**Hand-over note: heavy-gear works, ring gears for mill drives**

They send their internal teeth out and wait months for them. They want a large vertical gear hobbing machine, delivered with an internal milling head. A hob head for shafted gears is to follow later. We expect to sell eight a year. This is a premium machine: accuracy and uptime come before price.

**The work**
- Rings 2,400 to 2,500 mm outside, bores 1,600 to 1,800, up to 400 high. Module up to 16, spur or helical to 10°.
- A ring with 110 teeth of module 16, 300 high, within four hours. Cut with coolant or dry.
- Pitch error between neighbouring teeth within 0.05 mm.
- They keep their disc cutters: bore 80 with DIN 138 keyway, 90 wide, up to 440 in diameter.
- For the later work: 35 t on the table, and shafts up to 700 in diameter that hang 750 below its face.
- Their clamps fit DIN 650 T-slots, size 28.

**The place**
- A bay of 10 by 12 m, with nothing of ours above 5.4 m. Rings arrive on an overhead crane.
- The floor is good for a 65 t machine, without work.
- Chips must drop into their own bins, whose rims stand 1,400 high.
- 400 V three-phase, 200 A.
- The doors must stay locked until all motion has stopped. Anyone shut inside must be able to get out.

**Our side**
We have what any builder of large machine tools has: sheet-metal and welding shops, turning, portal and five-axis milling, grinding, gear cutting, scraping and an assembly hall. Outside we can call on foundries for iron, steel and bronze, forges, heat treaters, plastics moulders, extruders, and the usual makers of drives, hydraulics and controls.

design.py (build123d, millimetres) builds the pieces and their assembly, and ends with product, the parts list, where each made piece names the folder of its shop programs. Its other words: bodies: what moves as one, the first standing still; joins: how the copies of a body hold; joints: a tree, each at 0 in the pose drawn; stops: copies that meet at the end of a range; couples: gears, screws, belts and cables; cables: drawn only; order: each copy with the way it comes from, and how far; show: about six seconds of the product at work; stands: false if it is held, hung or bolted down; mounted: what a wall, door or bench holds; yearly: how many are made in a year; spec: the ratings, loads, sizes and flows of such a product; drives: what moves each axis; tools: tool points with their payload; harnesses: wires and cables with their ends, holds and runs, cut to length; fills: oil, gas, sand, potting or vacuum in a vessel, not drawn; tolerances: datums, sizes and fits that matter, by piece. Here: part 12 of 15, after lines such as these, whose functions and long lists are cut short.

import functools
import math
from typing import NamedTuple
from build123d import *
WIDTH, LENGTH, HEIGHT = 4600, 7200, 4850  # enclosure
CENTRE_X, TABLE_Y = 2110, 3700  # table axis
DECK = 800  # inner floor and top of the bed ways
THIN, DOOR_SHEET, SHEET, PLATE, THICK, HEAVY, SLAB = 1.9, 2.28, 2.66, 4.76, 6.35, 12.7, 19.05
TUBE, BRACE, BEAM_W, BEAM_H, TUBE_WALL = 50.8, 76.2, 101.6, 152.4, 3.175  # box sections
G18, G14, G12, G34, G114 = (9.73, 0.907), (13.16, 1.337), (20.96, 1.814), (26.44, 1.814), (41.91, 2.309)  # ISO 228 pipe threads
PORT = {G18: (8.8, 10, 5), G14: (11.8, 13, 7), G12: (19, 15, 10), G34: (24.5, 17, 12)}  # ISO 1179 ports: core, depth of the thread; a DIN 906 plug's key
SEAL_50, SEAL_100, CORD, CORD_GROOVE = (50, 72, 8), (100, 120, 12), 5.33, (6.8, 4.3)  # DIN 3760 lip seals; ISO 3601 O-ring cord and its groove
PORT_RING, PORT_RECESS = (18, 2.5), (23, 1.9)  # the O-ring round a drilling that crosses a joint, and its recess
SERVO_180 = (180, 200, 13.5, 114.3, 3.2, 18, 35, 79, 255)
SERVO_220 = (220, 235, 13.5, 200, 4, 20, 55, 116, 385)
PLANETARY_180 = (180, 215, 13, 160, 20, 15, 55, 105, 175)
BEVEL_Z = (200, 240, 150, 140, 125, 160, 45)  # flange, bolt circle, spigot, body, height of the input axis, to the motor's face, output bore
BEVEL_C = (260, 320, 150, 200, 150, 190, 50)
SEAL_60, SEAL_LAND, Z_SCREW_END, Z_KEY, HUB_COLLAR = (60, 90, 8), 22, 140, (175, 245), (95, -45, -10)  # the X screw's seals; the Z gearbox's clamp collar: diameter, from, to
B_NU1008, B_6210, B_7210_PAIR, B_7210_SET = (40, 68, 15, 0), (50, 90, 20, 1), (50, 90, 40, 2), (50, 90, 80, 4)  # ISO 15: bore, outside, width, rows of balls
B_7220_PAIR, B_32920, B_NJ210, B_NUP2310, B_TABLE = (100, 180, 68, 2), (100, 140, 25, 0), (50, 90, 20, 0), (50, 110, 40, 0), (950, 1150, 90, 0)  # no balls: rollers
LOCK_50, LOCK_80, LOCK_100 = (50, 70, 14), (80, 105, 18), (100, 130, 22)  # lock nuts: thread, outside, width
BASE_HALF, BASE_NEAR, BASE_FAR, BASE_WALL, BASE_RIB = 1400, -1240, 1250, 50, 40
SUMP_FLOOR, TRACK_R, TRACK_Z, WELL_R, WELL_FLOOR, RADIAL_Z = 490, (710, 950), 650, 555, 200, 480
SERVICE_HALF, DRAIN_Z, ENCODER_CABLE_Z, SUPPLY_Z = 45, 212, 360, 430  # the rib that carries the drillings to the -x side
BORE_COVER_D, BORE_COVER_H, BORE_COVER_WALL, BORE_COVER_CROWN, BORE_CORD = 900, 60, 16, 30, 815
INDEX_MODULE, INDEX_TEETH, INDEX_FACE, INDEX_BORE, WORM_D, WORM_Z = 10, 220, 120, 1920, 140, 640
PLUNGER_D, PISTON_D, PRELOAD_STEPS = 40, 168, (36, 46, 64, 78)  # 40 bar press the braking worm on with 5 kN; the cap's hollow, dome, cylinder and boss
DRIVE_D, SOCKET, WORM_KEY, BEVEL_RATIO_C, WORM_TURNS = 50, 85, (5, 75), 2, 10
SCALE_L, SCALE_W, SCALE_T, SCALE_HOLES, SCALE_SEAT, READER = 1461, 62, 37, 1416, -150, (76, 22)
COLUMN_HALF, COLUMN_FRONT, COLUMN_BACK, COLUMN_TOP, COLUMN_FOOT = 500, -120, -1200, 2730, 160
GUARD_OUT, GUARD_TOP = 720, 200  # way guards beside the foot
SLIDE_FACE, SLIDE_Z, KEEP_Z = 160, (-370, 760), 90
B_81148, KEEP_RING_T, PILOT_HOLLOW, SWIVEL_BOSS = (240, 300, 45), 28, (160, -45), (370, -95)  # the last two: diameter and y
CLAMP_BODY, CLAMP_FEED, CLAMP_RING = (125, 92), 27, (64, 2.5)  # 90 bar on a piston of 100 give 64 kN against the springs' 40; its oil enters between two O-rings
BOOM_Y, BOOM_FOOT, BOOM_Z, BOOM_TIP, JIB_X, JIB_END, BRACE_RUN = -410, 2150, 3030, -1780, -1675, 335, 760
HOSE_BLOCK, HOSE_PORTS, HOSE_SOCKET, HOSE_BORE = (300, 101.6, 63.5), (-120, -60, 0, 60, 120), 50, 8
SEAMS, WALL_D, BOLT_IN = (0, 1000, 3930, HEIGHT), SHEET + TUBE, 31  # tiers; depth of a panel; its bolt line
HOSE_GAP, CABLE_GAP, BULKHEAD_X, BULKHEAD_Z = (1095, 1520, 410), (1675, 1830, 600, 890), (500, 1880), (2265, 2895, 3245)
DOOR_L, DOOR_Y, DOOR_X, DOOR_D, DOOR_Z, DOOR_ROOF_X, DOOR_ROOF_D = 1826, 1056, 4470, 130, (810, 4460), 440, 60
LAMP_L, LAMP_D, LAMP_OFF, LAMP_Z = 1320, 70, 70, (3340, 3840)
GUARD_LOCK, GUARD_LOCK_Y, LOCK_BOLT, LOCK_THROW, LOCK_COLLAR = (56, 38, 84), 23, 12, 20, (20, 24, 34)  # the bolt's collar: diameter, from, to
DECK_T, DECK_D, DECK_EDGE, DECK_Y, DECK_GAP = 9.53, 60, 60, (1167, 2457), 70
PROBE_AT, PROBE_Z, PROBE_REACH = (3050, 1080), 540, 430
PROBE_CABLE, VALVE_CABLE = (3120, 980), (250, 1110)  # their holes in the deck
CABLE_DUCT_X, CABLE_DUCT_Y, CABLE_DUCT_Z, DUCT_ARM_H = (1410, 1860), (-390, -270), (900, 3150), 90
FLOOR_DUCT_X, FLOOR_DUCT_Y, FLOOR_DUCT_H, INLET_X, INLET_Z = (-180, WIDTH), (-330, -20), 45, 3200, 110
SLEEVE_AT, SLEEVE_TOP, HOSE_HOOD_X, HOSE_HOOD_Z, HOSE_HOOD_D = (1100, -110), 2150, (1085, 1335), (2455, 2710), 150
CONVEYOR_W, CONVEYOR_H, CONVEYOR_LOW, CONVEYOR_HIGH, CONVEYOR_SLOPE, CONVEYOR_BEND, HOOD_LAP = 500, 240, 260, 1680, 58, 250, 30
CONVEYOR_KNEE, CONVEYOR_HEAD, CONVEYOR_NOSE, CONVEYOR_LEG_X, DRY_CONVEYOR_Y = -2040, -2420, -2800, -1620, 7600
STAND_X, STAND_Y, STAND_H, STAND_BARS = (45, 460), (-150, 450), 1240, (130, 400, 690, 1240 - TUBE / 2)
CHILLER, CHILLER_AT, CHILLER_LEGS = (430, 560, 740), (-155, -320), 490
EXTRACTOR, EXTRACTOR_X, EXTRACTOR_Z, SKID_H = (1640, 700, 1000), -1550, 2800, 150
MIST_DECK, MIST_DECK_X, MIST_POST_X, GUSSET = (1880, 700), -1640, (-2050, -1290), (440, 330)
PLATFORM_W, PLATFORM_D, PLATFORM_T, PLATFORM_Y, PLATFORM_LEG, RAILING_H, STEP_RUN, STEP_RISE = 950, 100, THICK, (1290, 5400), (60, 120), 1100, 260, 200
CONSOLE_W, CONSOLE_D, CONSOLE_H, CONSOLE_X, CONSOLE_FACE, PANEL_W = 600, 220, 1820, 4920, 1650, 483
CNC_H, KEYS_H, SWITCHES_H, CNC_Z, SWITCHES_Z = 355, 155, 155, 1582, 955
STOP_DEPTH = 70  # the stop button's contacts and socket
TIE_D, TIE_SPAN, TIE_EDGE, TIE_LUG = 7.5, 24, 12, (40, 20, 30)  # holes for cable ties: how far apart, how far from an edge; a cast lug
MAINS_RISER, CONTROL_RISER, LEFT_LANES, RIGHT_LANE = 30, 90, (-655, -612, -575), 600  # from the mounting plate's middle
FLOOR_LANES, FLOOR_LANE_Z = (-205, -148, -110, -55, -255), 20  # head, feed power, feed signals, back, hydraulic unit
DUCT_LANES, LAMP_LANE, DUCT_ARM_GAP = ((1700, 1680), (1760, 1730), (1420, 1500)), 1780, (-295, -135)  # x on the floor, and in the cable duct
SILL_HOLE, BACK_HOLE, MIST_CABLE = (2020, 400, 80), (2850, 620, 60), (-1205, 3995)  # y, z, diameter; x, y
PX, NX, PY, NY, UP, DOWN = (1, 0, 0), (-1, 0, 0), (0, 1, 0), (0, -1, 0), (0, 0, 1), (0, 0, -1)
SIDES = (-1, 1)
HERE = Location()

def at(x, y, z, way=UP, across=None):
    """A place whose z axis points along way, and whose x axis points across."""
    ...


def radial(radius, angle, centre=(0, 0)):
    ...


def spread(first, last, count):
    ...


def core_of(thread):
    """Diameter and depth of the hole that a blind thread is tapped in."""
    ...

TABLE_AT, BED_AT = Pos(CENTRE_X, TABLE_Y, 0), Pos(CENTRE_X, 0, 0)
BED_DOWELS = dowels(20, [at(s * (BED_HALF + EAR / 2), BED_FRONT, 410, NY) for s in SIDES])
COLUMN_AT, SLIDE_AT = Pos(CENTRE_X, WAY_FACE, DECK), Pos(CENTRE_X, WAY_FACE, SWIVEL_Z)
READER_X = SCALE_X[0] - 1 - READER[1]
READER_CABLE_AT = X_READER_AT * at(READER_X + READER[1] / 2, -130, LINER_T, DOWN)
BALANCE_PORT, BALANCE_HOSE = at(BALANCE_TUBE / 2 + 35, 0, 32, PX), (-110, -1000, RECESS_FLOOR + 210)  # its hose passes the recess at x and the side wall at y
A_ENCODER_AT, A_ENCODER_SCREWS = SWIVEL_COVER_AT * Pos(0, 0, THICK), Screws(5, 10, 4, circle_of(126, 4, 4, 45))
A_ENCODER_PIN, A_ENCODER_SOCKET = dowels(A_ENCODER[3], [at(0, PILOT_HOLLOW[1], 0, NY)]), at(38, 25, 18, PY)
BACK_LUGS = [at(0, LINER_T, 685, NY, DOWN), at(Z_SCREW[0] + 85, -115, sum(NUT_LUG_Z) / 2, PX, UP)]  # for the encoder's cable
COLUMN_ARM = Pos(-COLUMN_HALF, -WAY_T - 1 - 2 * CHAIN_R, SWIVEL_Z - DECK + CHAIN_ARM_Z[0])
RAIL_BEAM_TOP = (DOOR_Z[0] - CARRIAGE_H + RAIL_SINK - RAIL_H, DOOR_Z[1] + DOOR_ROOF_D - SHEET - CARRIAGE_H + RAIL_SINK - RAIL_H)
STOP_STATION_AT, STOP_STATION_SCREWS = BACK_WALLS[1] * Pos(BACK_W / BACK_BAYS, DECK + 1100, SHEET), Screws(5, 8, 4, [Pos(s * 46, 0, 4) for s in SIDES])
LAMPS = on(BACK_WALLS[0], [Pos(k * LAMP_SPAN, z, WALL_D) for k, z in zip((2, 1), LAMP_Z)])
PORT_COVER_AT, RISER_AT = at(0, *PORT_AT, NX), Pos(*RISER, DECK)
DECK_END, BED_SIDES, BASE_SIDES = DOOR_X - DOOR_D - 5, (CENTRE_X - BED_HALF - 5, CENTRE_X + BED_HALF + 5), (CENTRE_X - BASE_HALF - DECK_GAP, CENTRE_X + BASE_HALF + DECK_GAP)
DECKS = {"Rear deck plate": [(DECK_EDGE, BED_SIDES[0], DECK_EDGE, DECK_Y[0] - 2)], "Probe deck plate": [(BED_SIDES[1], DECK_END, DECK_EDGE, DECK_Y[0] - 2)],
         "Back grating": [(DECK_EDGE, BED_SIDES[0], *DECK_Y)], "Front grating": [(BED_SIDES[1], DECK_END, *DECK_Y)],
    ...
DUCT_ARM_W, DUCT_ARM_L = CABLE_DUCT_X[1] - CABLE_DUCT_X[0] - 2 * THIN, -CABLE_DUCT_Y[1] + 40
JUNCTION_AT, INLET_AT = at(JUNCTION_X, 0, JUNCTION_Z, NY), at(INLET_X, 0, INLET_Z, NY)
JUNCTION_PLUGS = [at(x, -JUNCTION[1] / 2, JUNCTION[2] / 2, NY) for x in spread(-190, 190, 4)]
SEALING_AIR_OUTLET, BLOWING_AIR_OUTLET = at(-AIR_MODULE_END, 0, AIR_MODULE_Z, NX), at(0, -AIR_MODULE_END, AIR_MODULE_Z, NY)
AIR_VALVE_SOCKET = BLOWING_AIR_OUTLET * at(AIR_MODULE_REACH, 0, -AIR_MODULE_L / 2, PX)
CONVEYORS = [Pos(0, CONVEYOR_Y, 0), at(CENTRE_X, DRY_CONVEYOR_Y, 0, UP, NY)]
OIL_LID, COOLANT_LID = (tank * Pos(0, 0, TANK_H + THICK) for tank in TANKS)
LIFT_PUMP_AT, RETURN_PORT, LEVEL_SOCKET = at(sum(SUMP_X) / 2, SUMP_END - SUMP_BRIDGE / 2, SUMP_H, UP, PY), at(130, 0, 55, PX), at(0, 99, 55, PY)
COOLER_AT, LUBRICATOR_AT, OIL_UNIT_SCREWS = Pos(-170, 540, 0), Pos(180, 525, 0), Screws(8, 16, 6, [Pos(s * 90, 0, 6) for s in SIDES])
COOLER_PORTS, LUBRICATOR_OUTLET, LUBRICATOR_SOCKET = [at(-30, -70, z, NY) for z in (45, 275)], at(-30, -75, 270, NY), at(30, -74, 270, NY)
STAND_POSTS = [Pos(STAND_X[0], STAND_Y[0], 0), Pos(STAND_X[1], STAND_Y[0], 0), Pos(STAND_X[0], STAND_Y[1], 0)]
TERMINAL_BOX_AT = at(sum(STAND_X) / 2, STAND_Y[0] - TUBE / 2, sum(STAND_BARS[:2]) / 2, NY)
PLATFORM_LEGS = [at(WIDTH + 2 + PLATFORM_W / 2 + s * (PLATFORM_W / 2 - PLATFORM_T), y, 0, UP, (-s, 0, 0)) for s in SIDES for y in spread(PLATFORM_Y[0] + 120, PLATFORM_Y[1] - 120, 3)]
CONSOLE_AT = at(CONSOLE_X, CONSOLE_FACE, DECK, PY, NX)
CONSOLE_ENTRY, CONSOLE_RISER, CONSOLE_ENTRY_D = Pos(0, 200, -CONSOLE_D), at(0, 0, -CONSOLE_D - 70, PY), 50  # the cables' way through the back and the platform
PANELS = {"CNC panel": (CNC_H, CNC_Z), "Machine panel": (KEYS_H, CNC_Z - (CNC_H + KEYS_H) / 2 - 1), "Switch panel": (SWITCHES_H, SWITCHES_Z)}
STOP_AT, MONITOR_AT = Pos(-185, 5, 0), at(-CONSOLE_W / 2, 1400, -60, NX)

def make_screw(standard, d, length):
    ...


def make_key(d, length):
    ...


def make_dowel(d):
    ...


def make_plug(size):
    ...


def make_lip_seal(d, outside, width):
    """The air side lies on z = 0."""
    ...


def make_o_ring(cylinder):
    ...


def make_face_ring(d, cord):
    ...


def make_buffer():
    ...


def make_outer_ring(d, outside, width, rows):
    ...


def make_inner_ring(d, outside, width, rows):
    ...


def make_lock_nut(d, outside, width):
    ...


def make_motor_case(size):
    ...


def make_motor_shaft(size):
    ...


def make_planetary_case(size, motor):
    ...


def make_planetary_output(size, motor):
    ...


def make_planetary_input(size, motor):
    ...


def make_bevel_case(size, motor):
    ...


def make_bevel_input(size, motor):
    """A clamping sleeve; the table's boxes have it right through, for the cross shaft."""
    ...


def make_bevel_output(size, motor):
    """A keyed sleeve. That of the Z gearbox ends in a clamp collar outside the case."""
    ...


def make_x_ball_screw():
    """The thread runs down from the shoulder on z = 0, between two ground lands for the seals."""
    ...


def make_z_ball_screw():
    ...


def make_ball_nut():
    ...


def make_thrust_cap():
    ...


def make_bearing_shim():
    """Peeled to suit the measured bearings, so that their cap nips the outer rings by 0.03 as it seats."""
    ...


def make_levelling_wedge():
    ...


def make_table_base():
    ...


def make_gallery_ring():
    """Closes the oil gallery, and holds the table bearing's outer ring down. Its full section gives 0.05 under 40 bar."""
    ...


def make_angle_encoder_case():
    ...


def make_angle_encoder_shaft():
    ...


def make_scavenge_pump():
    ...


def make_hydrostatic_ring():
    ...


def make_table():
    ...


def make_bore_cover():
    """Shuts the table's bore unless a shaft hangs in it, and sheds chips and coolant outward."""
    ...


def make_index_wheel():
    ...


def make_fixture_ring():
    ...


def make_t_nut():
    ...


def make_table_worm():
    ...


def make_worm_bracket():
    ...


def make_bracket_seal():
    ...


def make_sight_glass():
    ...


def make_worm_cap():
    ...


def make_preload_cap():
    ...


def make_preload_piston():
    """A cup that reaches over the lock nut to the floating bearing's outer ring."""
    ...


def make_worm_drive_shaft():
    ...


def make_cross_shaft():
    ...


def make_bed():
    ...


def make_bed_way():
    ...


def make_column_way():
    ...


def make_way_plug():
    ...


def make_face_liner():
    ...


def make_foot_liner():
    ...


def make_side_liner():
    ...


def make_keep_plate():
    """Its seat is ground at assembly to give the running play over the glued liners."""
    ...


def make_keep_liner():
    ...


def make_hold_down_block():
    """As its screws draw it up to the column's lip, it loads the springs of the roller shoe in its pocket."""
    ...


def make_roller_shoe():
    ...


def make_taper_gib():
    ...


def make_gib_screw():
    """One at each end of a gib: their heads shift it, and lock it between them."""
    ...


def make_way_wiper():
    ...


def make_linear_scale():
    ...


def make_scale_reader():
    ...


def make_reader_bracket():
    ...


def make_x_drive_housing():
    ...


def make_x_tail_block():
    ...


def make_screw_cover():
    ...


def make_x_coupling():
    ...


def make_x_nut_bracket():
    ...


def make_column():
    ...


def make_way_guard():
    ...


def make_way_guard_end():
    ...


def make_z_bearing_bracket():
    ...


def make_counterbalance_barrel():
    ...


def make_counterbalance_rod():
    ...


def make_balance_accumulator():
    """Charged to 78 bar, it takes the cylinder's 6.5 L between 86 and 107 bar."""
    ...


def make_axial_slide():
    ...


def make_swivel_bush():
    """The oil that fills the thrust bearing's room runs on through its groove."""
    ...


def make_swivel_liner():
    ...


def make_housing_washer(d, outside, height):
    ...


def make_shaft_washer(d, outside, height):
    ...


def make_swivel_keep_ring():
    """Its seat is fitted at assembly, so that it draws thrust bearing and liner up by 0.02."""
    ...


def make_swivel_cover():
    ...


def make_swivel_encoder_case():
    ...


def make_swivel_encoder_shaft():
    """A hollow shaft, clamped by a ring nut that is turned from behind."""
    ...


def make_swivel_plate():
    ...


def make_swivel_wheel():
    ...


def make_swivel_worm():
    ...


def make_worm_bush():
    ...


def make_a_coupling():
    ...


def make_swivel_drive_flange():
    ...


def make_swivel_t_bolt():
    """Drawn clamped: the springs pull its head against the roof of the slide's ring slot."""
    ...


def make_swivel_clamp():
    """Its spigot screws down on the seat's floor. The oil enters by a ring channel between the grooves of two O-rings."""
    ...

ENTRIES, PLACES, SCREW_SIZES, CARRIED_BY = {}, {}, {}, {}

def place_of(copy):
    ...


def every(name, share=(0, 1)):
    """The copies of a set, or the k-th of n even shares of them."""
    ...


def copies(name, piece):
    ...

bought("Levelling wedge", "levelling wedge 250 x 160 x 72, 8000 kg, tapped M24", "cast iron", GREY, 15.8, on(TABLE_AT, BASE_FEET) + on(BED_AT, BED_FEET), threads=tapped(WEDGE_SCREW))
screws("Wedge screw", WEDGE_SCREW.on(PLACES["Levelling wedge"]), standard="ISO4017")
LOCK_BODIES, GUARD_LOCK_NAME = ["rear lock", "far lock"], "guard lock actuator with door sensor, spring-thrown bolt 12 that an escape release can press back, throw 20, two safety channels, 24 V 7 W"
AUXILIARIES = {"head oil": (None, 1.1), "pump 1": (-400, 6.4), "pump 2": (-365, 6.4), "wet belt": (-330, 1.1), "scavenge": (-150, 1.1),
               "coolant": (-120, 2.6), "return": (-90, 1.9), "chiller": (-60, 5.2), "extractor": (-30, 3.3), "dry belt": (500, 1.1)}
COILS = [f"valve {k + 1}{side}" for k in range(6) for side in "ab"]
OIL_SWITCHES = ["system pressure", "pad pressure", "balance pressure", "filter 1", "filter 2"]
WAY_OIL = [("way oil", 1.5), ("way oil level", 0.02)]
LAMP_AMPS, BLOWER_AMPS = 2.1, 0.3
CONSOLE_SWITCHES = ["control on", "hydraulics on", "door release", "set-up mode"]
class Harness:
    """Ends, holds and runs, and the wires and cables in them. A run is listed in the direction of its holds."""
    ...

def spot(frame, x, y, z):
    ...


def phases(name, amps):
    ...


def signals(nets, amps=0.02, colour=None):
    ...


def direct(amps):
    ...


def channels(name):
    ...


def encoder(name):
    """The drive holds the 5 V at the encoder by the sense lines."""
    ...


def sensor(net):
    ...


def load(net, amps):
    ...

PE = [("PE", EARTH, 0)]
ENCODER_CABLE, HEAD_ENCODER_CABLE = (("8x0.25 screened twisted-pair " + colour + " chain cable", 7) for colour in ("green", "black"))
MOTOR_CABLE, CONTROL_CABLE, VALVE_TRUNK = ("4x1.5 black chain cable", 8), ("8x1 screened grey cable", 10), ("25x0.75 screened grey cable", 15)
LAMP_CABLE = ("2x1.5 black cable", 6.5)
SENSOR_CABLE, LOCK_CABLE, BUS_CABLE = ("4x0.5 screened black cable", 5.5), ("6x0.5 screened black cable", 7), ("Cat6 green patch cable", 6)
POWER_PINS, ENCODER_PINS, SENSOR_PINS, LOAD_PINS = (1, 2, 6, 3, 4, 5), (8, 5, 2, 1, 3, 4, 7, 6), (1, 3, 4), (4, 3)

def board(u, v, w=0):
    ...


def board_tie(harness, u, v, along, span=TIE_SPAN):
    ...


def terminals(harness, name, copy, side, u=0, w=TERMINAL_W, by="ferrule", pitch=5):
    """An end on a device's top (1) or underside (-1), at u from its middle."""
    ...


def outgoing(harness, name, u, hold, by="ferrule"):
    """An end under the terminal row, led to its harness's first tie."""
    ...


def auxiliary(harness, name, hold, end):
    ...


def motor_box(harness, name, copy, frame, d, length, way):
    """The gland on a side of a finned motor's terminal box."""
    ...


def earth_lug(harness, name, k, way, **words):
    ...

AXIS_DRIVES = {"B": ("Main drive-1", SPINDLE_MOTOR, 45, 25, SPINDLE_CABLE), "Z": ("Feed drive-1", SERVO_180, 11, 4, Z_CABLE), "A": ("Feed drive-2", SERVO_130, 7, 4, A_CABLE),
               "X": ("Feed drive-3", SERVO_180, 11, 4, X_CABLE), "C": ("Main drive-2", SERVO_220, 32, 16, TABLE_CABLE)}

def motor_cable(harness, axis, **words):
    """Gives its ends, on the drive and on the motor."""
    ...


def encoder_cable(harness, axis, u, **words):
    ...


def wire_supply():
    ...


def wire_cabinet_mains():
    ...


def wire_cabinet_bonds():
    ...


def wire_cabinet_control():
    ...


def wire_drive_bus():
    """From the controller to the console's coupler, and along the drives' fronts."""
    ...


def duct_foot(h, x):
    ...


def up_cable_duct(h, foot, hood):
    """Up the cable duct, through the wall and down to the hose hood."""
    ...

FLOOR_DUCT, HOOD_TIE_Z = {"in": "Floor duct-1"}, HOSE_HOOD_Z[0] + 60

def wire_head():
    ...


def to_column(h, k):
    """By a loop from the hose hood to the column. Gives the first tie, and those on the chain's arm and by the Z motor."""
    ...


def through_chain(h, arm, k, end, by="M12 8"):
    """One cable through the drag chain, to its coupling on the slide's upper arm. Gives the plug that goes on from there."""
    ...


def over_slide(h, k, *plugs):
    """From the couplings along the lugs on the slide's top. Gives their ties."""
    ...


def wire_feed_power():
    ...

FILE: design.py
def wire_feed_signals():
    h = Harness("Feed signals")
    (z_input, z_encoder), (a_input, a_encoder) = encoder_cable(h, "Z", -30), encoder_cable(h, "A", -30)
    first, arm, post = to_column(h, 1)
    gather = board_tie(h, -450, 160, NY)
    h.run(gather, first)
    h.run(post, spot(COLUMN_AT, -350, BOOM_Y - 100, BOOM_Z + 290), z_encoder)
    scale_inputs = [terminals(h, f"{axis} scale input", AXIS_DRIVES[axis][0], -1, 30, 180, "D-sub 15") for axis in "XZA"]
    readers = [h.end(f"{axis} scale", f"Scale reader-{k + 1}", "M12 8", PLACES["Scale reader"][k] * at(READER_X + READER[1] / 2, -READER[0] / 2, SCALE_SEAT + SCALE_T / 2, NY), after=f"Scale reader-{k + 1}")
               for k, axis in enumerate("XZ")]
    readers.append(h.end("A scale", "Swivel encoder case-1", "M12 8", SLIDE_AT * A_ENCODER_AT * A_ENCODER_SOCKET, after="Swivel encoder case-1"))
    for end in (z_input, a_input, *scale_inputs):
        h.run(end, gather)
    for end, reader in zip(scale_inputs, readers):
        h.cable(end, reader, ENCODER_CABLE, encoder(reader), ENCODER_PINS)
    _, y, z = spot(COLUMN_AT * COLUMN_ARM, 0, 0, 0)
    x = CENTRE_X - COLUMN_HALF - 135
    down, guard = h.tie("Chain arm-3", (x, y, z), DOWN, NY, 20), h.tie("Way guard-1", spot(COLUMN_AT, 40 - GUARD_OUT, -650, GUARD_TOP), NY, UP, 20)
    h.run(arm, (x - 75, y - 25, z + 70), (x - 30, y - 45, z + 125), (x + 15, y - 25, z + 70), down, (x - 60, y - 60, DECK + GUARD_TOP + 250), guard)
    h.run(guard, *[spot(COLUMN_AT, *point) for point in ((-COLUMN_HALF, BALANCE_HOSE[1] + 40, BALANCE_HOSE[2]), (0, -1050, 300))], *[spot(COLUMN_AT * READER_CABLE_AT, 0, 0, v) for v in (-COLUMN_FOOT - 30, 40)], readers[0])
    lugs = over_slide(h, 1, through_chain(h, arm, 0, a_encoder), *[through_chain(h, arm, k, readers[k]) for k in (1, 2)])
    h.run(lugs[-1], spot(SLIDE_AT, 880, -150, 590), a_encoder)
    h.run(lugs[1], spot(SLIDE_AT, 170, -40, SLIDE_Z[1] + 30), readers[1])
    behind = [h.tie("Axial slide-1", spot(SLIDE_AT * lug, 0, 0, TIE_LUG[2]), DOWN, Plane(lug).z_dir, 0, after="Axial slide-1") for lug in BACK_LUGS]
    h.run(lugs[1], spot(SLIDE_AT, 5, 10, SLIDE_Z[1] + 30), *behind, readers[2])


def deck_tie(h, x, y, along):
    """Under the flange of a deck plate, before the walls go up."""
    copy = next(f"{name}-{k + 1}" for name, plates in DECKS.items() for k, (x0, x1, y0, y1) in enumerate(plates) if x0 < x < x1 and y0 < y < y1)
    return h.tie(copy, (x, y, DECK - DECK_D), along, DOWN, 0, after="@probe")


def leg_tie(h, s, z):
    """On a flange of the platform's first leg."""
    return h.tie("Platform leg-1", spot(PLATFORM_LEGS[0], PLATFORM_LEG[0], s * (PLATFORM_LEG[1] - PLATE) / 2, z), UP, PX, 0, after="@platform")


def up_conveyor(h, k, name):
    """A tie high on a conveyor's slope, and its motor's end."""
    slope, (x, z) = radial(1, 180 - CONVEYOR_SLOPE), radial(-450, 180 - CONVEYOR_SLOPE, (CONVEYOR_KNEE, CONVEYOR_HIGH))
    turn = lambda *way: tuple(Vector(spot(CONVEYORS[k], *way)) - CONVEYORS[k].position)
    hold = h.tie(("Long conveyor side-1", "Conveyor side-1")[k], spot(CONVEYORS[k], x, -CONVEYOR_W / 2, z), turn(slope[0], 0, slope[1]), turn(*NY))
    motor = motor_box(h, name, f"Conveyor motor case-{k + 1}", at(190, 0, 115, PX, DOWN), 140, 260, UP)
    h.run(hold, spot(CONVEYORS[k], CONVEYOR_KNEE + 120, -CONVEYOR_W / 2 - 90, CONVEYOR_HIGH + 60), motor)
    return hold, motor

def wire_deck():
    """Under the platform and along the deck's front edge: X and C motors, guard locks, probe, blowing valve, dry conveyor, and the bonds of bed and sill."""
    h, x, near, far = Harness("Deck"), DECK_END - DECK_T / 2, DECK_EDGE + DECK_T / 2, LENGTH - DECK_EDGE - DECK_T / 2
    (x_drive, x_motor), (x_input, x_encoder) = motor_cable(h, "X", exit=(0.8, -0.6, 0), after="@x drive"), encoder_cable(h, "X", -30, exit=NY, after="@x drive")
    (c_drive, c_motor), (c_input, c_encoder) = motor_cable(h, "C"), encoder_cable(h, "C", 60)
    margin, gather = [board_tie(h, RIGHT_LANE, v, DOWN) for v in (20, -300, -620, -940)], board_tie(h, 420, 220, PY)
    h.run(x_drive, gather, *margin)
    h.run(x_input, gather)
    table_input = terminals(h, "angle encoder input", AXIS_DRIVES["C"][0], -1, 60, 180, "D-sub 15")
    for end in (c_drive, c_input, table_input):
        h.run(end, margin[0])
    coupler = h.run(margin[1], terminals(h, "angle encoder coupler", "Terminal row-1", 1, 530, by="D-sub 15"))
    h.cable(table_input, coupler, ENCODER_CABLE, encoder("angle encoder"))
    sill_x, (hole_y, hole_z) = DOOR_X - (DOOR_D + BEAM_W) / 2, SILL_HOLE[:2]
    sill = h.tie("Sill beam-1", (sill_x, hole_y + 60, RAIL_BEAM_TOP[0] - BEAM_H + 25), UP, NX, 40)
    leg = h.run(margin[-1], (WIDTH + 85, 1240, 55), leg_tie(h, 1, 260))
    h.run(leg, (WIDTH + 170, hole_y - 260, hole_z + 70), (WIDTH, hole_y, hole_z), (sill_x + 40, hole_y + 50, hole_z + 30), sill, cover="conduit 40")
    fore, aft = [deck_tie(h, x, y, NY) for y in (1800, 1450, 850, 420)], [deck_tie(h, x, y, PY) for y in (2380, 2850, 3300, 3950, 4600, 5150, 5950, 6720)]
    rear = [deck_tie(h, u, near, NX) for u in (3960, 3450, 2950)]
    h.run(sill, *fore, *rear)
    h.run(sill, *aft)
    for end, turn in ((x_motor, 130), (x_encoder, 20)):
        h.run(rear[-1], (CENTRE_X + 350, near, 720), (CENTRE_X + turn, 180, 720), end)
    for end, out in ((c_motor, 5560), (c_encoder, 5480)):
        h.run(aft[5], (4030, out, WORM_Z + 20), end)
    lock_tie = h.tie("Sill beam-1", (sill_x + BEAM_W, LENGTH / 2 - 110, RAIL_BEAM_TOP[0] - BEAM_H + 40), UP, PX)
    h.run(aft[2], (x - 5, 3420, 620), (sill_x + BEAM_W / 2, 3470, 510), lock_tie)
    for k, name in enumerate(LOCK_BODIES):
        place = PLACES["Guard lock case"][k] * at(GUARD_LOCK[0] / 2 + 14, -10, 40, PX)
        lock = h.run(lock_tie, spot(place, -25, -50, 100), h.end(name, f"Guard lock case-{k + 1}", "M12 8", place, keyed="labelled"))
        h.cable(outgoing(h, name, 395 + 35 * k, margin[-1]), lock, LOCK_CABLE, signals(channels(name)) + load(name, 0.4))
    post_y = PROBE_AT[1] + TUBE / 2
    probe = h.end("probe", "Runout probe-1", "M12 4", place_of("Runout probe-1") * at(0, 90, -47.5, DOWN))
    h.run(rear[1], (PROBE_CABLE[0] + 60, 450, 690), (*PROBE_CABLE, DECK - 40), (*PROBE_CABLE, DECK + 30), (PROBE_CABLE[0] - 10, post_y, DECK + 170),
          h.tie("Probe post-1", (PROBE_AT[0], post_y, DECK + 300), UP, PY, 20), (PROBE_AT[0], post_y + 110, DECK + 450), (PROBE_AT[0], post_y + 390, DECK + 430), probe)
    h.cable(outgoing(h, "probe", 375, margin[-1]), probe, SENSOR_CABLE, sensor("probe"), SENSOR_PINS)
    air_valve = h.end("blowing air", "Air regulator-1", "M12 4", place_of("Air regulator-1") * AIR_VALVE_SOCKET, after="@end lower panel")
    h.cable(outgoing(h, "blowing air", 460, margin[-1]), h.run(rear[1], air_valve), SENSOR_CABLE, load("blowing air", 0.3), LOAD_PINS)
    side_x, (slope, belt) = CENTRE_X - CONVEYOR_W / 2, up_conveyor(h, 1, "dry belt")
    h.run(aft[-1], *[deck_tie(h, u, far, NX) for u in (3960, 3200, 2530, 2000)], (side_x - 40, far - 70, 500), (side_x - 15, LENGTH - WALL_D, CONVEYOR_LOW + 10),
          *[h.tie("Conveyor side-1", (side_x, y, CONVEYOR_LOW), PY, NX) for y in (7400, 8000, 8600)], (side_x - 25, 8900, 480),
          h.tie("Conveyor leg-3", (side_x - TUBE, DRY_CONVEYOR_Y - CONVEYOR_LEG_X, 1000), (0, *radial(1, CONVEYOR_SLOPE)), NX, 20), slope)
    auxiliary(h, "dry belt", margin[-1], belt)
    for k, hold, way, u in ((1, rear[-1], PX, 525), (2, fore[0], PY, 540)):
        h.wires(outgoing(h, f"bond {k}", u, margin[-1]), h.run(hold, earth_lug(h, "Earth screw", k, way, after=every("Earth screw")[k])), 16, PE)


def junction_plug(h, name, k):
    return h.end(name, "Junction box-1", "screw", JUNCTION_AT * JUNCTION_PLUGS[k] * Pos(0, 0, 125), pitch=2.5)


def wire_back():
    """By the floor duct and along the deck's back edge: junction box, coolant unit, extractor, and the table's pump and encoder."""
    h, edge, y = Harness("Back"), DECK_EDGE + DECK_T / 2, FLOOR_LANES[3]
    first = board_tie(h, -20, -940, DOWN)
    rear, side = [deck_tie(h, x, edge, NX) for x in (1330, 1050, 430)], [deck_tie(h, edge, v, PY) for v in (430, 850, 1500, 2100, 2620, 3300, 3900, 4500)]
    x0, y0, _ = board(-20, 0, 18)
    h.run(first, (x0, y0, FLOOR_LANE_Z), (x0 + 20, y, FLOOR_LANE_Z), (HOSE_GAP[1] - 60, y, FLOOR_LANE_Z), (1330, 30, 200), (1250, 40, DECK - DECK_D - 18), rear[1], **FLOOR_DUCT)
    h.run(*rear, *side)
    wall = h.tie("End lower panel-1", (CABLE_GAP[1] + 90, 0, 740), NX, NY)
    h.run(wall, (CABLE_GAP[1] - 70, 0, 740), (1550, edge - 10, 730), rear[0])
    trunk, valve_plug, stop_plug = (junction_plug(h, name, k + 1) for k, name in enumerate(("trunk plug", "valve plug", "stop plug")))
    for end in (trunk, valve_plug, stop_plug):
        h.run(end, tuple(h.stations[end][0] + Vector(-110, 25, -125)), wall)
    h.cable(outgoing(h, "field", 190, first), trunk, CONTROL_CABLE, signals(channels("room stop")) + [("lamps", "grey", 2 * LAMP_AMPS), ("coolant valve", "pink", 0.8), *direct(5.2)])
    valve = h.run(side[0], (240, 900, 690), (*VALVE_CABLE, DECK - 40), (*VALVE_CABLE, DECK + 30), h.end("coolant valve", "Coolant valve-1", "M12 4", RISER_AT * at(0, 130, 120, PY)))
    h.cable(valve_plug, valve, SENSOR_CABLE, load("coolant valve", 0.8), LOAD_PINS)
    stop_y = STOP_STATION_AT.position.Y
    stop = h.run(side[-1], (BOLT_IN, stop_y - 60, DECK - 20), (WALL_D + 5, stop_y, SEAMS[1]), h.end("room stop", "Stop station-1", "M12 4", STOP_STATION_AT * at(0, -54, 28, NY)))
    h.cable(stop_plug, stop, SENSOR_CABLE, signals(channels("room stop")))
    table = h.end("angle encoder", "Angle encoder case-1", "M12 8", place_of("Angle encoder case-1") * at(-85, 0, 35, NX), after="Angle encoder case-1")
    h.run(side[5], (edge + 70, TABLE_Y - 130, 600), *[spot(TABLE_AT, -r, 0, ENCODER_CABLE_Z) for r in spread(BASE_HALF + 250, WELL_R - 50, 5)], table)
    h.cable(outgoing(h, "angle encoder", 90, first, "D-sub 15"), table, ENCODER_CABLE, encoder("angle encoder"), ENCODER_PINS)
    auxiliary(h, "scavenge", first, h.run(side[6], (200, 4080, 450), motor_box(h, "scavenge", "Scavenge pump-1", Pos(0, 0, 160), 140, 230, PY)))
    hole_y, hole_z, _ = BACK_HOLE
    lid = [h.tie("Coolant tank lid-1", spot(COOLANT_LID, u, v, 0), way, UP) for u, v, way in ((400, 50, NX), (100, 50, NX), (-60, 560, PY))]
    h.run(side[4], (edge + 15, hole_y - 90, hole_z + 40), (0, hole_y, hole_z), lid[0], cover="conduit 25")
    h.run(*lid[:2], spot(COOLANT_LID, -50, 220, 10), lid[2])
    auxiliary(h, "coolant", first, h.run(lid[0], motor_box(h, "coolant", "Coolant pump-1", HERE, 152, 330, PY)))
    auxiliary(h, "return", first, h.run(lid[0], motor_box(h, "return", "Return pump-1", Pos(0, 0, 100), 152, 260, PY)))
    level = h.run(lid[0], spot(COOLANT_LID, 370, -40, 50), spot(COOLANT_LID, 510, -140, 40), h.end("sump level", "Return pump-1", "M12 4", place_of("Return pump-1") * LEVEL_SOCKET))
    h.cable(outgoing(h, "sump level", 140, first), level, SENSOR_CABLE, sensor("sump level"), SENSOR_PINS)
    auxiliary(h, "chiller", first, h.run(lid[1], h.end("chiller", "Chiller-1", "screw", place_of("Chiller-1") * at(0, CHILLER[1] / 2 - 30, CHILLER_LEGS, DOWN), pitch=3)))
    post = [h.tie("Extractor post-2", (MIST_POST_X[1] + BEAM_H / 2, MIST_CABLE[1], z), UP, PX) for z in (850, 1550, 2230)]
    auxiliary(h, "extractor", first, h.run(lid[2], *post, h.end("extractor", "Mist extractor-1", "screw", at(*MIST_CABLE, EXTRACTOR_Z, DOWN), pitch=3), cover="sleeve"))


def wire_lamps():
    h, x = Harness("Lamps"), LAMP_LANE
    plug, foot = junction_plug(h, "lamp plug", 0), duct_foot(h, x)
    h.run(plug, (x + 170, -240, CABLE_DUCT_Z[0] - 90), (x + 15, -DUCT_ARM_L - 12, CABLE_DUCT_Z[0] - 30), foot, cover="sleeve")
    hood = up_cable_duct(h, foot, h.tie("Hose hood-1", (HOSE_HOOD_X[0], 110, HOOD_TIE_Z), DOWN, NX))
    corner = h.run(hood, 3150, (1000, 120, 2000), (660, 130, 1670), (200, 100, 2400), h.tie("Corner post-2", (BOLT_IN + TUBE / 2, SHEET + TUBE / 2, 3500), UP, PX, 20), cover="grey conduit 25")
    socket = lambda name, k, s: h.end(name, f"Machine lamp-{k + 1}", "M12 power 4", LAMPS[k] * at(s * LAMP_L / 2, 0, LAMP_OFF, (s, 0, 0)), keyed="pins in, sockets out")
    upper, through, lower = socket("upper lamp", 1, -1), socket("through", 1, 1), socket("lower lamp", 0, -1)
    h.run(corner, upper)
    h.run(through, spot(LAMPS[1], LAMP_L / 2 + 120, -110, LAMP_OFF), spot(LAMPS[0], -LAMP_L / 2 - 120, 110, LAMP_OFF), lower)
    h.cable(plug, upper, LAMP_CABLE, load("lamps", 2 * LAMP_AMPS), SENSOR_PINS)
    h.cable(through, lower, LAMP_CABLE, load("lamps", LAMP_AMPS), SENSOR_PINS)


def wire_hydraulic_trunk():
    h, y = Harness("Hydraulic trunk"), FLOOR_LANES[4]
    first, (x0, y0, _) = board_tie(h, -310, -940, DOWN), board(-310, 0, 14)
    post = h.tie("Stand post-2", spot(OIL_LID, STAND_X[1], STAND_Y[0] - TUBE / 2, 130), UP, NY, 20)
    h.run(first, (x0, y0, FLOOR_LANE_Z), (x0 + 260, y0, FLOOR_LANE_Z), (x0 + 260, y, FLOOR_LANE_Z), (FLOOR_DUCT_X[0] - 110, y, FLOOR_LANE_Z), (-400, 60, 200), (-420, 250, 540), spot(OIL_LID, STAND_X[1], STAND_Y[0] - 40, 70), post, **FLOOR_DUCT)
    gland = lambda name, v, w: h.run(post, h.end(name, "Terminal box-1", "screw", OIL_LID * TERMINAL_BOX_AT * at(115, v, w, PX), pitch=2))
    for k, name in enumerate(("pump 1", "pump 2", "wet belt")):
        auxiliary(h, name, first, gland(name, 25 * k - 40, 25))
    h.cable(outgoing(h, "hydraulics", -235, first), gland("hydraulics", 60, 30), VALVE_TRUNK, signals(COILS, 1.25, "black") + signals(OIL_SWITCHES, colour="black") + [(net, "black", amps) for net, amps in WAY_OIL] + 2 * [direct(2)[0], direct(4)[1]])
    h.wires(outgoing(h, "bond", -302, first), h.run(post, earth_lug(h, "Earth screw", 3, DOWN)), 16, PE)


def wire_hydraulic_unit():
    h, (post_x, post_y, _) = Harness("Hydraulic unit"), STAND_POSTS[0].position
    unit = lambda *point: spot(OIL_LID, *point)
    gland = lambda name, place: h.end(f"{name} gland", "Terminal box-1", "screw", OIL_LID * TERMINAL_BOX_AT * place, pitch=2)
    motor = lambda name, start, end: h.cable(start, end, MOTOR_CABLE, phases(name, AUXILIARIES[name][1]) + PE)
    for k, way in enumerate((PX, NX)):
        name, start = f"pump {k + 1}", gland(f"pump {k + 1}", at(-100 + 25 * k, -70, 0, DOWN))
        motor(name, start, h.run(start, unit(150 - 20 * k, 220, 180 + 15 * k), motor_box(h, name, f"Hydraulic pump-{k + 1}", HERE, 196, 380, way)))
    start, (slope, belt) = gland("wet belt", at(-100, 0, 0, DOWN)), up_conveyor(h, 0, "wet belt")
    h.run(start, unit(140, 230, 300), h.tie("Stand post-3", unit(post_x + TUBE / 2, STAND_Y[1], 400), PY, PX, 20), unit(-300, 760, 440), slope, cover="sleeve")
    motor("wet belt", start, belt)
    start, lubricator = gland("way oil", at(-100, 35, 0, DOWN)), h.end("lubricator", "Way lubricator-1", "M12 4", OIL_LID * LUBRICATOR_AT * LUBRICATOR_SOCKET, exit=UP, keyed="labelled")
    h.run(start, unit(140, 230, 350), h.tie("Stand post-3", unit(post_x + TUBE / 2, STAND_Y[1], 480), PY, PX, 20), unit(150, 520, 470), lubricator)
    h.cable(start, lubricator, SENSOR_CABLE, sensor(WAY_OIL[1][0]) + [(WAY_OIL[0][0], "white", WAY_OIL[0][1])], (*SENSOR_PINS, 2))
    starts = [gland("outer valves", at(-115, 60, 30, NX)), gland("inner valves", at(-90, 70, 0, DOWN))]
    for k, (start, s) in enumerate(zip(starts, SIDES)):
        post_tie = lambda z: h.tie("Stand post-1", unit(post_x, post_y + s * TUBE / 2, z), UP, (0, s, 0), 20, after="@valve stand")
        hold = h.run(start, *[unit(post_x + 60, post_y + 80, 400)] * k, post_tie(580))
        if not k:
            sockets = [("Gauge block-1", Pos(x, -390, 42)) for x in spread(-90, 90, 3)] + [(f"Pressure filter-{n}", Pos(0, 10, 65)) for n in (1, 2)]
            for net, (copy, place) in zip(OIL_SWITCHES, sockets):
                place = place_of(copy) * place
                h.cable(start, h.run(hold, unit(post_x + 10, post_y - 110, 720), spot(place, -60, 0, 100), h.end(net, copy, "M12 4", place, keyed="labelled")), SENSOR_CABLE, sensor(net), SENSOR_PINS)
        for n in sorted(range(3 * k, 3 * k + 3), key=lambda n: PLACES["Directional valve"][n].position.Z):
            x, y, z = (OIL_LID.inverse() * PLACES["Directional valve"][n] * Pos(0, 0, 70)).position
            hold = h.run(hold, post_tie(round(z) - 170))
            for net, side in zip(COILS[2 * n:], SIDES):
                coil = h.end(net, f"Directional valve-{n + 1}", "screw", OIL_LID * at(x, y + 60 * side, z - 15, DOWN), pitch=3, after=every("Valve screw")[-1])
                h.cable(start, h.run(hold, unit(post_x + s * 90, post_y + s * 35, z - 85), unit(x, y + 60 * side - 55, z - 70), coil), SENSOR_CABLE, load(net, 1.25))


def wire_console():
    h, inside = Harness("Console", after=every("Console screw")[0]), lambda *point: spot(CONSOLE_AT, *point)
    first, (x0, y0, _) = board_tie(h, 310, -940, DOWN), board(310, 0, 10)
    ties = [h.tie("Console shell-1", inside(CONSOLE_W / 2 - SHEET, v, 60 - CONSOLE_D), UP, PX) for v in (650, 1100, 1400)]
    leg = h.run(first, (x0 + 20, y0 + 100, 80), (WIDTH + 80, 1100, 60), (WIDTH + 80, 1260, 75), leg_tie(h, -1, 260))
    h.run(leg, *[spot(CONSOLE_AT * CONSOLE_RISER, 0, 0, z) for z in (-130, 0, 110)], spot(CONSOLE_AT * CONSOLE_ENTRY, 0, 0, 0), inside(100, 330, 90 - CONSOLE_D), ties[0], cover="conduit 20")
    h.run(*ties)
    rear = lambda name, panel, by, u: h.end(name, f"{panel}-1", by, place_of(f"{panel}-1") * at(u, 0, -60, DOWN), keyed="labelled")
    switches, keys, screen = (h.run(hold, rear(name, panel, by, 100)) for hold, name, panel, by in zip(ties, ("switches", "keys", "screen"), list(PANELS)[::-1], ("pluggable 3.81 6", "pluggable 5.08 3", "pluggable 5.08 3")))
    h.cable(outgoing(h, "switches", 355, first), switches, LOCK_CABLE, direct(0.5) + signals(CONSOLE_SWITCHES))
    h.cable(outgoing(h, "keys", 235, first), keys, SENSOR_CABLE, direct(0.5) + PE)
    h.cable(outgoing(h, "screen", 255, first), screen, SENSOR_CABLE, direct(3) + PE)
    h.cable(outgoing(h, "panel bus", 290, first, "RJ45"), h.run(ties[2], rear("panel bus", "CNC panel", "RJ45", 150)), BUS_CABLE, [])
    stop = h.run(ties[1], h.end("console stop", "Emergency stop-1", "M12 4", place_of("Emergency stop-1") * at(0, 0, -STOP_DEPTH, DOWN), after="Stop button nut-1"))
    h.cable(outgoing(h, "console stop", 320, first), stop, SENSOR_CABLE, signals(channels("console stop")))
    link = rear("key bus", "CNC panel", "RJ45", 0), rear("key port", "Machine panel", "RJ45", 0)
    h.run(link[0], inside(0, CNC_Z - 130, -160), link[1])
    h.cable(*link, BUS_CABLE, [])
    link = rear("video", "CNC panel", "USB-C", -120), h.end("monitor", "Monitor-1", "USB-C", CONSOLE_AT * MONITOR_AT * at(0, 0, 0, DOWN))
    h.run(link[0], inside(-150, CNC_Z - 110, -140), link[1])
    h.cable(*link, ("USB cable", 4.5), [])


# Hoses of the head: sealing air, 0.2 bar, from the fine regulator; blowing air, 6 bar, from its valve, for dry cuts; oil, 100 bar, from the hydraulic unit
AIR_HOSE, OIL_HOSE, BRAIDED_HOSE = ("black air hose DN8", 16), ("black hydraulic hose DN8", 18), ("grey steel-braided hose DN8", 14)
# Bulkhead elbow, hose to the boom, hose from there to the head, and how low that hangs
HEAD_FEEDS = {"drain": (5, OIL_HOSE, OIL_HOSE, 2200), "clamp release": (9, OIL_HOSE, OIL_HOSE, 2240), "sealing air": (8, AIR_HOSE, BRAIDED_HOSE, 2270),
              "blowing air": (10, AIR_HOSE, BRAIDED_HOSE, 2300), "lubricant": (7, OIL_HOSE, BRAIDED_HOSE, 2340)}


def block_port(h, name, k, x, side):
    """A hose's stud, screwed home in a port on top of (-1) or under (1) the boom's or the head's hose block."""
    floor = HOSE_BLOCK[1] / 2 - core_of((*G12, PORT[G12][1]))[1]
    return h.end(name, f"Hose block-{k + 1}", "fitting", PLACES["Hose block"][k] * at(x, side * floor, HOSE_BLOCK[2] / 2, (0, side, 0)))


def elbow_port(h, name, place, **words):
    copy = f"Bulkhead elbow-{HEAD_FEEDS[name][0]}"
    return h.end(f"{name} elbow", copy, "fitting", place_of(copy) * place, **words)


def plumb_air():
    """From the fine regulator and the blowing valve out through the end wall, and up behind the sleeved bundle."""
    h = Harness("Air supply")
    outlets = {name: h.end(name, "Air regulator-1", "fitting", place_of("Air regulator-1") * place, after="Air regulator-1")
               for name, place in (("sealing air", SEALING_AIR_OUTLET), ("blowing air", BLOWING_AIR_OUTLET))}
    inside = [h.tie("End lower panel-1", (x, SHEET, 2 * INLET_Z), NX, PY, 30, after="@end lower panel") for x in (2700, 2150, 1600)]
    outside = [h.tie(f"End {tier} panel-1", (x, 0, z), UP, NY, 30) for tier, x, z in (("lower", 1190, 600), ("middle", 1120, 1350), ("middle", 1120, 2100))]
    h.run(*inside, (1330, -10, 270), *outside)
    for name, outlet in outlets.items():
        h.run(outlet, inside[0])
        h.cable(outlet, h.run(outside[-1], elbow_port(h, name, at(0, -40, 35, NY))), AIR_HOSE, [])


def plumb_boom():
    """From the bulkhead elbows by a loop to the boom, and along its jib."""
    h, x, boom = Harness("Boom hoses"), HOSE_HOOD_X[0] + 65, lambda *point: spot(COLUMN_AT, *point)
    gather, beam = h.hold((x, HOSE_HOOD_D / 2, HOSE_HOOD_Z[0] - 250), DOWN), h.tie("Boom beam-1", boom(JIB_X, BOOM_Y - BEAM_W / 2, BOOM_Z + 40), UP, NY, 50)
    jib = [h.tie("Boom jib-1", boom(JIB_X, y, BOOM_Z + BEAM_H), PY, UP, 40) for y in (-60, 200)]
    h.run(gather, 4100, (1120, 170, 1650), (800, 480, 1200), (490, 800, 1950), beam, cover="conduit 56")
    h.run(beam, boom(JIB_X, BOOM_Y + 40, BOOM_Z + BEAM_H + 90), *jib)
    for port, (name, (_, kind, _, _)) in zip(HOSE_PORTS, HEAD_FEEDS.items()):
        inlet, outlet = elbow_port(h, name, at(0, 0, -25, DOWN), after="@bulkhead"), block_port(h, name, 0, port, -1)
        h.run(inlet, tuple(h.stations[inlet][0] + Vector(0, 85, -100)), gather)
        h.run(jib[-1], boom(JIB_X + port / 3, JIB_END, BOOM_Z + BEAM_H + 30), boom(JIB_X + 0.8 * port, JIB_END + 105, BOOM_Z + 50), outlet)
        h.cable(inlet, outlet, kind, [])


def plumb_head():
    """Each hose hangs in a U from the boom's block to the head's; the outermost in a conduit against chips."""
    h = Harness("Head hoses", after="Hose block screw-1")
    for x, (name, (_, _, kind, low)) in zip(HOSE_PORTS, HEAD_FEEDS.items()):
        ends = block_port(h, f"{name} inlet", 0, x, 1), block_port(h, f"{name} outlet", 1, -x, 1)
        h.cable(*ends, kind, [])
        if name == "drain":
            cuffs = [h.hold(h.stations[end][0] - Vector(0, 0, 80), way) for end, way in zip(ends, (DOWN, UP))]
            h.run(ends[0], cuffs[0])
            h.run(cuffs[1], ends[1])
            ends = cuffs
        (x0, y0, z0), (x1, y1, z1) = (h.stations[end][0] for end in ends)
        span = math.hypot(x1 - x0, y1 - y0)
        points = [(x0 + share * (x1 - x0), y0 + share * (y1 - y0), low + rise * span) for share, rise in ((0.1, 0.6), (0.5, 0), (0.9, 0.6))]
        h.run(ends[0], round(z0 + z1 - 2 * low + 0.35 * span), *points, ends[1], **({"cover": "conduit 25"} if name == "drain" else {}))


for wire in (wire_supply, wire_cabinet_mains, wire_cabinet_bonds, wire_cabinet_control, wire_drive_bus, wire_head, wire_feed_power, wire_feed_signals,
             wire_deck, wire_back, wire_lamps, wire_hydraulic_trunk, wire_hydraulic_unit, wire_console, plumb_air, plumb_boom, plumb_head):
    wire()


# ---------------------------------------------------------------- Assembly
if __name__ == "__main__":
    assembly = Compound(children=[
        *copies("Levelling wedge", make_levelling_wedge()),  # Levelling wedge
        *copies("Wedge screw", make_screw(*SCREW_SIZES["Wedge screw"])),  # Wedge screw
        *copies("Table base", make_table_base()),  # Table base
        *copies("Hydrostatic ring", make_hydrostatic_ring()),  # Hydrostatic ring
        *copies("Port O-ring", make_face_ring(*PORT_RING)),  # Port O-ring
        *copies("Table bearing outer ring", make_outer_ring(*B_TABLE)),  # Table bearing outer ring
        *copies("Table bearing inner ring", make_inner_ring(*B_TABLE)),  # Table bearing inner ring
        *copies("Gallery ring", make_gallery_ring()),  # Gallery ring
        *copies("Gallery O-ring", make_o_ring(2 * TRACK_R[0])),  # Gallery O-ring
        *copies("Angle encoder case", make_angle_encoder_case()),  # Angle encoder case
        *copies("Angle encoder shaft", make_angle_encoder_shaft()),  # Angle encoder shaft
        *copies("Scavenge pump", make_scavenge_pump()),  # Scavenge pump
        *copies("Sump drain plug", make_plug(G12)),  # Sump drain plug
        *copies("Table", make_table()),  # Table
        *copies("Bore cover", make_bore_cover()),  # Bore cover
        *copies("Bore cover O-ring", make_face_ring(BORE_CORD, CORD)),  # Bore cover O-ring
        *copies("Index wheel", make_index_wheel()),  # Index wheel
        *copies("Index wheel screw", make_screw(*SCREW_SIZES["Index wheel screw"])),  # Index wheel screw
        *copies("Fixture ring", make_fixture_ring()),  # Fixture ring
        *copies("T nut", make_t_nut()),  # T nut
        *copies("Fixture screw", make_screw(*SCREW_SIZES["Fixture screw"])),  # Fixture screw
        *copies("Worm bracket", make_worm_bracket()),  # Worm bracket
        *copies("Worm bracket seal", make_bracket_seal()),  # Worm bracket seal
        *copies("Sight glass", make_sight_glass()),  # Sight glass
        *copies("Table worm", make_table_worm()),  # Table worm
        *copies("Worm bearing outer ring", make_outer_ring(*B_7220_PAIR)),  # Worm bearing outer ring
        *copies("Worm bearing inner ring", make_inner_ring(*B_7220_PAIR)),  # Worm bearing inner ring
        *copies("Worm lock nut", make_lock_nut(*LOCK_100)),  # Worm lock nut
        *copies("Worm cap", make_worm_cap()),  # Worm cap
        *copies("Preload cap", make_preload_cap()),  # Preload cap
        *copies("Preload piston", make_preload_piston()),  # Preload piston
        *copies("Preload O-ring", make_o_ring(PLUNGER_D)),  # Preload O-ring
        *copies("Worm cap screw", make_screw(*SCREW_SIZES["Worm cap screw"])),  # Worm cap screw
        *copies("Worm drive shaft", make_worm_drive_shaft()),  # Worm drive shaft
        *copies("Worm key", make_key(DRIVE_D, 70)),  # Worm key
        *copies("Drive shaft seal", make_lip_seal(*SEAL_50)),  # Drive shaft seal
        *copies("C gearbox case", make_bevel_case(BEVEL_C, SERVO_220)),  # C gearbox case
        *copies("C gearbox output", make_bevel_output(BEVEL_C, SERVO_220)),  # C gearbox output
        *copies("C gearbox input", make_bevel_input(BEVEL_C, SERVO_220)),  # C gearbox input
        *copies("C gearbox screw", make_screw(*SCREW_SIZES["C gearbox screw"])),  # C gearbox screw
        *copies("Cross shaft", make_cross_shaft()),  # Cross shaft
        *copies("C motor case", make_motor_case(SERVO_220)),  # C motor case
        *copies("C motor shaft", make_motor_shaft(SERVO_220)),  # C motor shaft
        *copies("Bed", make_bed()),  # Bed
        *copies("Bed joint screw", make_screw(*SCREW_SIZES["Bed joint screw"])),  # Bed joint screw
        *copies("Bed dowel", make_dowel(BED_DOWELS.d)),  # Bed dowel
        *copies("Bed way", make_bed_way()),  # Bed way
        *copies("Bed way screw", make_screw(*SCREW_SIZES["Bed way screw"])),  # Bed way screw
        *copies("Way plug", make_way_plug()),  # Way plug
        *copies("X drive housing", make_x_drive_housing()),  # X drive housing
        *copies("X tail block", make_x_tail_block()),  # X tail block
        *copies("X screw seal", make_lip_seal(*SEAL_60)),  # X screw seal
        *copies("X ball screw", make_x_ball_screw()),  # X ball screw
        *copies("X ball nut", make_ball_nut()),  # X ball nut
        *copies("X nut bracket", make_x_nut_bracket()),  # X nut bracket
        *copies("Thrust bearing outer ring", make_outer_ring(*B_7210_SET)),  # Thrust bearing outer ring
        *copies("Thrust bearing inner ring", make_inner_ring(*B_7210_SET)),  # Thrust bearing inner ring
        *copies("Thrust cap", make_thrust_cap()),  # Thrust cap
        *copies("Bearing shim", make_bearing_shim()),  # Bearing shim
        *copies("Lock nut", make_lock_nut(*LOCK_50)),  # Lock nut
        *copies("X tail bearing outer ring", make_outer_ring(*B_6210)),  # X tail bearing outer ring
        *copies("X tail bearing inner ring", make_inner_ring(*B_6210)),  # X tail bearing inner ring
        *copies("X coupling", make_x_coupling()),  # X coupling
        *copies("X gearbox case", make_planetary_case(PLANETARY_180, SERVO_180)),  # X gearbox case
        *copies("X gearbox output", make_planetary_output(PLANETARY_180, SERVO_180)),  # X gearbox output
        *copies("X gearbox input", make_planetary_input(PLANETARY_180, SERVO_180)),  # X gearbox input
        *copies("X motor case", make_motor_case(SERVO_180)),  # X motor case
        *copies("X motor shaft", make_motor_shaft(SERVO_180)),  # X motor shaft
        *copies("Screw cover", make_screw_cover()),  # Screw cover
        *copies("Axis buffer", make_buffer()),  # Axis buffer
        *copies("Column", make_column()),  # Column
        *copies("Face liner", make_face_liner()),  # Face liner
        *copies("Foot liner", make_foot_liner()),  # Foot liner
        *copies("Keep liner", make_keep_liner()),  # Keep liner

        *copies("Hold-down block", make_hold_down_block()),  # Hold-down block
        *copies("Roller shoe", make_roller_shoe()),  # Roller shoe
        *copies("Side liner", make_side_liner()),  # Side liner
        *copies("Keep plate", make_keep_plate()),  # Keep plate
        *copies("Keep plate screw", make_screw(*SCREW_SIZES["Keep plate screw"])),  # Keep plate screw
        *copies("Taper gib", make_taper_gib()),  # Taper gib
        *copies("Gib screw", make_gib_screw()),  # Gib screw
        *copies("Way wiper", make_way_wiper()),  # Way wiper
        *copies("Linear scale", make_linear_scale()),  # Linear scale
        *copies("Scale reader", make_scale_reader()),  # Scale reader
        *copies("Reader bracket", make_reader_bracket()),  # Reader bracket
        *copies("Column way", make_column_way()),  # Column way
        *copies("Way guard", make_way_guard()),  # Way guard
        *copies("Way guard end", make_way_guard_end()),  # Way guard end
        *copies("Z bearing bracket", make_z_bearing_bracket()),  # Z bearing bracket
        *copies("Z ball screw", make_z_ball_screw()),  # Z ball screw
        *copies("Z ball nut", make_ball_nut()),  # Z ball nut
        *copies("Z gearbox case", make_bevel_case(BEVEL_Z, SERVO_180)),  # Z gearbox case
        *copies("Z gearbox output", make_bevel_output(BEVEL_Z, SERVO_180)),  # Z gearbox output
        *copies("Z gearbox input", make_bevel_input(BEVEL_Z, SERVO_180)),  # Z gearbox input
        *copies("Z motor case", make_motor_case(SERVO_180)),  # Z motor case
        *copies("Z motor shaft", make_motor_shaft(SERVO_180)),  # Z motor shaft
        *copies("Counterbalance barrel", make_counterbalance_barrel()),  # Counterbalance barrel
        *copies("Counterbalance rod", make_counterbalance_rod()),  # Counterbalance rod
        *copies("Balance accumulator", make_balance_accumulator()),  # Balance accumulator
        *copies("Axial slide", make_axial_slide()),  # Axial slide
        *copies("Swivel bush", make_swivel_bush()),  # Swivel bush
        *copies("Swivel plate", make_swivel_plate()),  # Swivel plate
        *copies("Swivel liner", make_swivel_liner()),  # Swivel liner
        *copies("Keep bearing outer ring", make_housing_washer(*B_81148)),  # Keep bearing outer ring
        *copies("Keep bearing inner ring", make_shaft_washer(*B_81148)),  # Keep bearing inner ring
        *copies("Swivel keep ring", make_swivel_keep_ring()),  # Swivel keep ring
        *copies("Swivel cover", make_swivel_cover()),  # Swivel cover
        *copies("Swivel encoder case", make_swivel_encoder_case()),  # Swivel encoder case
        *copies("Swivel encoder shaft", make_swivel_encoder_shaft()),  # Swivel encoder shaft
        *copies("Swivel wheel", make_swivel_wheel()),  # Swivel wheel
        *copies("Release plug", make_plug(G14)),  # Release plug
        *copies("Swivel T bolt", make_swivel_t_bolt()),  # Swivel T bolt
        *copies("Swivel clamp", make_swivel_clamp()),  # Swivel clamp
        *copies("Clamp O-ring", make_face_ring(*CLAMP_RING)),  # Clamp O-ring
        *copies("Swivel worm", make_swivel_worm()),  # Swivel worm
        *copies("Worm bush", make_worm_bush()),  # Worm bush
        *copies("Swivel thrust bearing outer ring", make_outer_ring(*B_7210_PAIR)),  # Swivel thrust bearing outer ring
        *copies("Swivel thrust bearing inner ring", make_inner_ring(*B_7210_PAIR)),  # Swivel thrust bearing inner ring
        *copies("Swivel tail bearing outer ring", make_outer_ring(*B_NU1008)),  # Swivel tail bearing outer ring
        *copies("Swivel tail bearing inner ring", make_inner_ring(*B_NU1008)),  # Swivel tail bearing inner ring
        *copies("Swivel drive flange", make_swivel_drive_flange()),  # Swivel drive flange
        *copies("A coupling", make_a_coupling()),  # A coupling
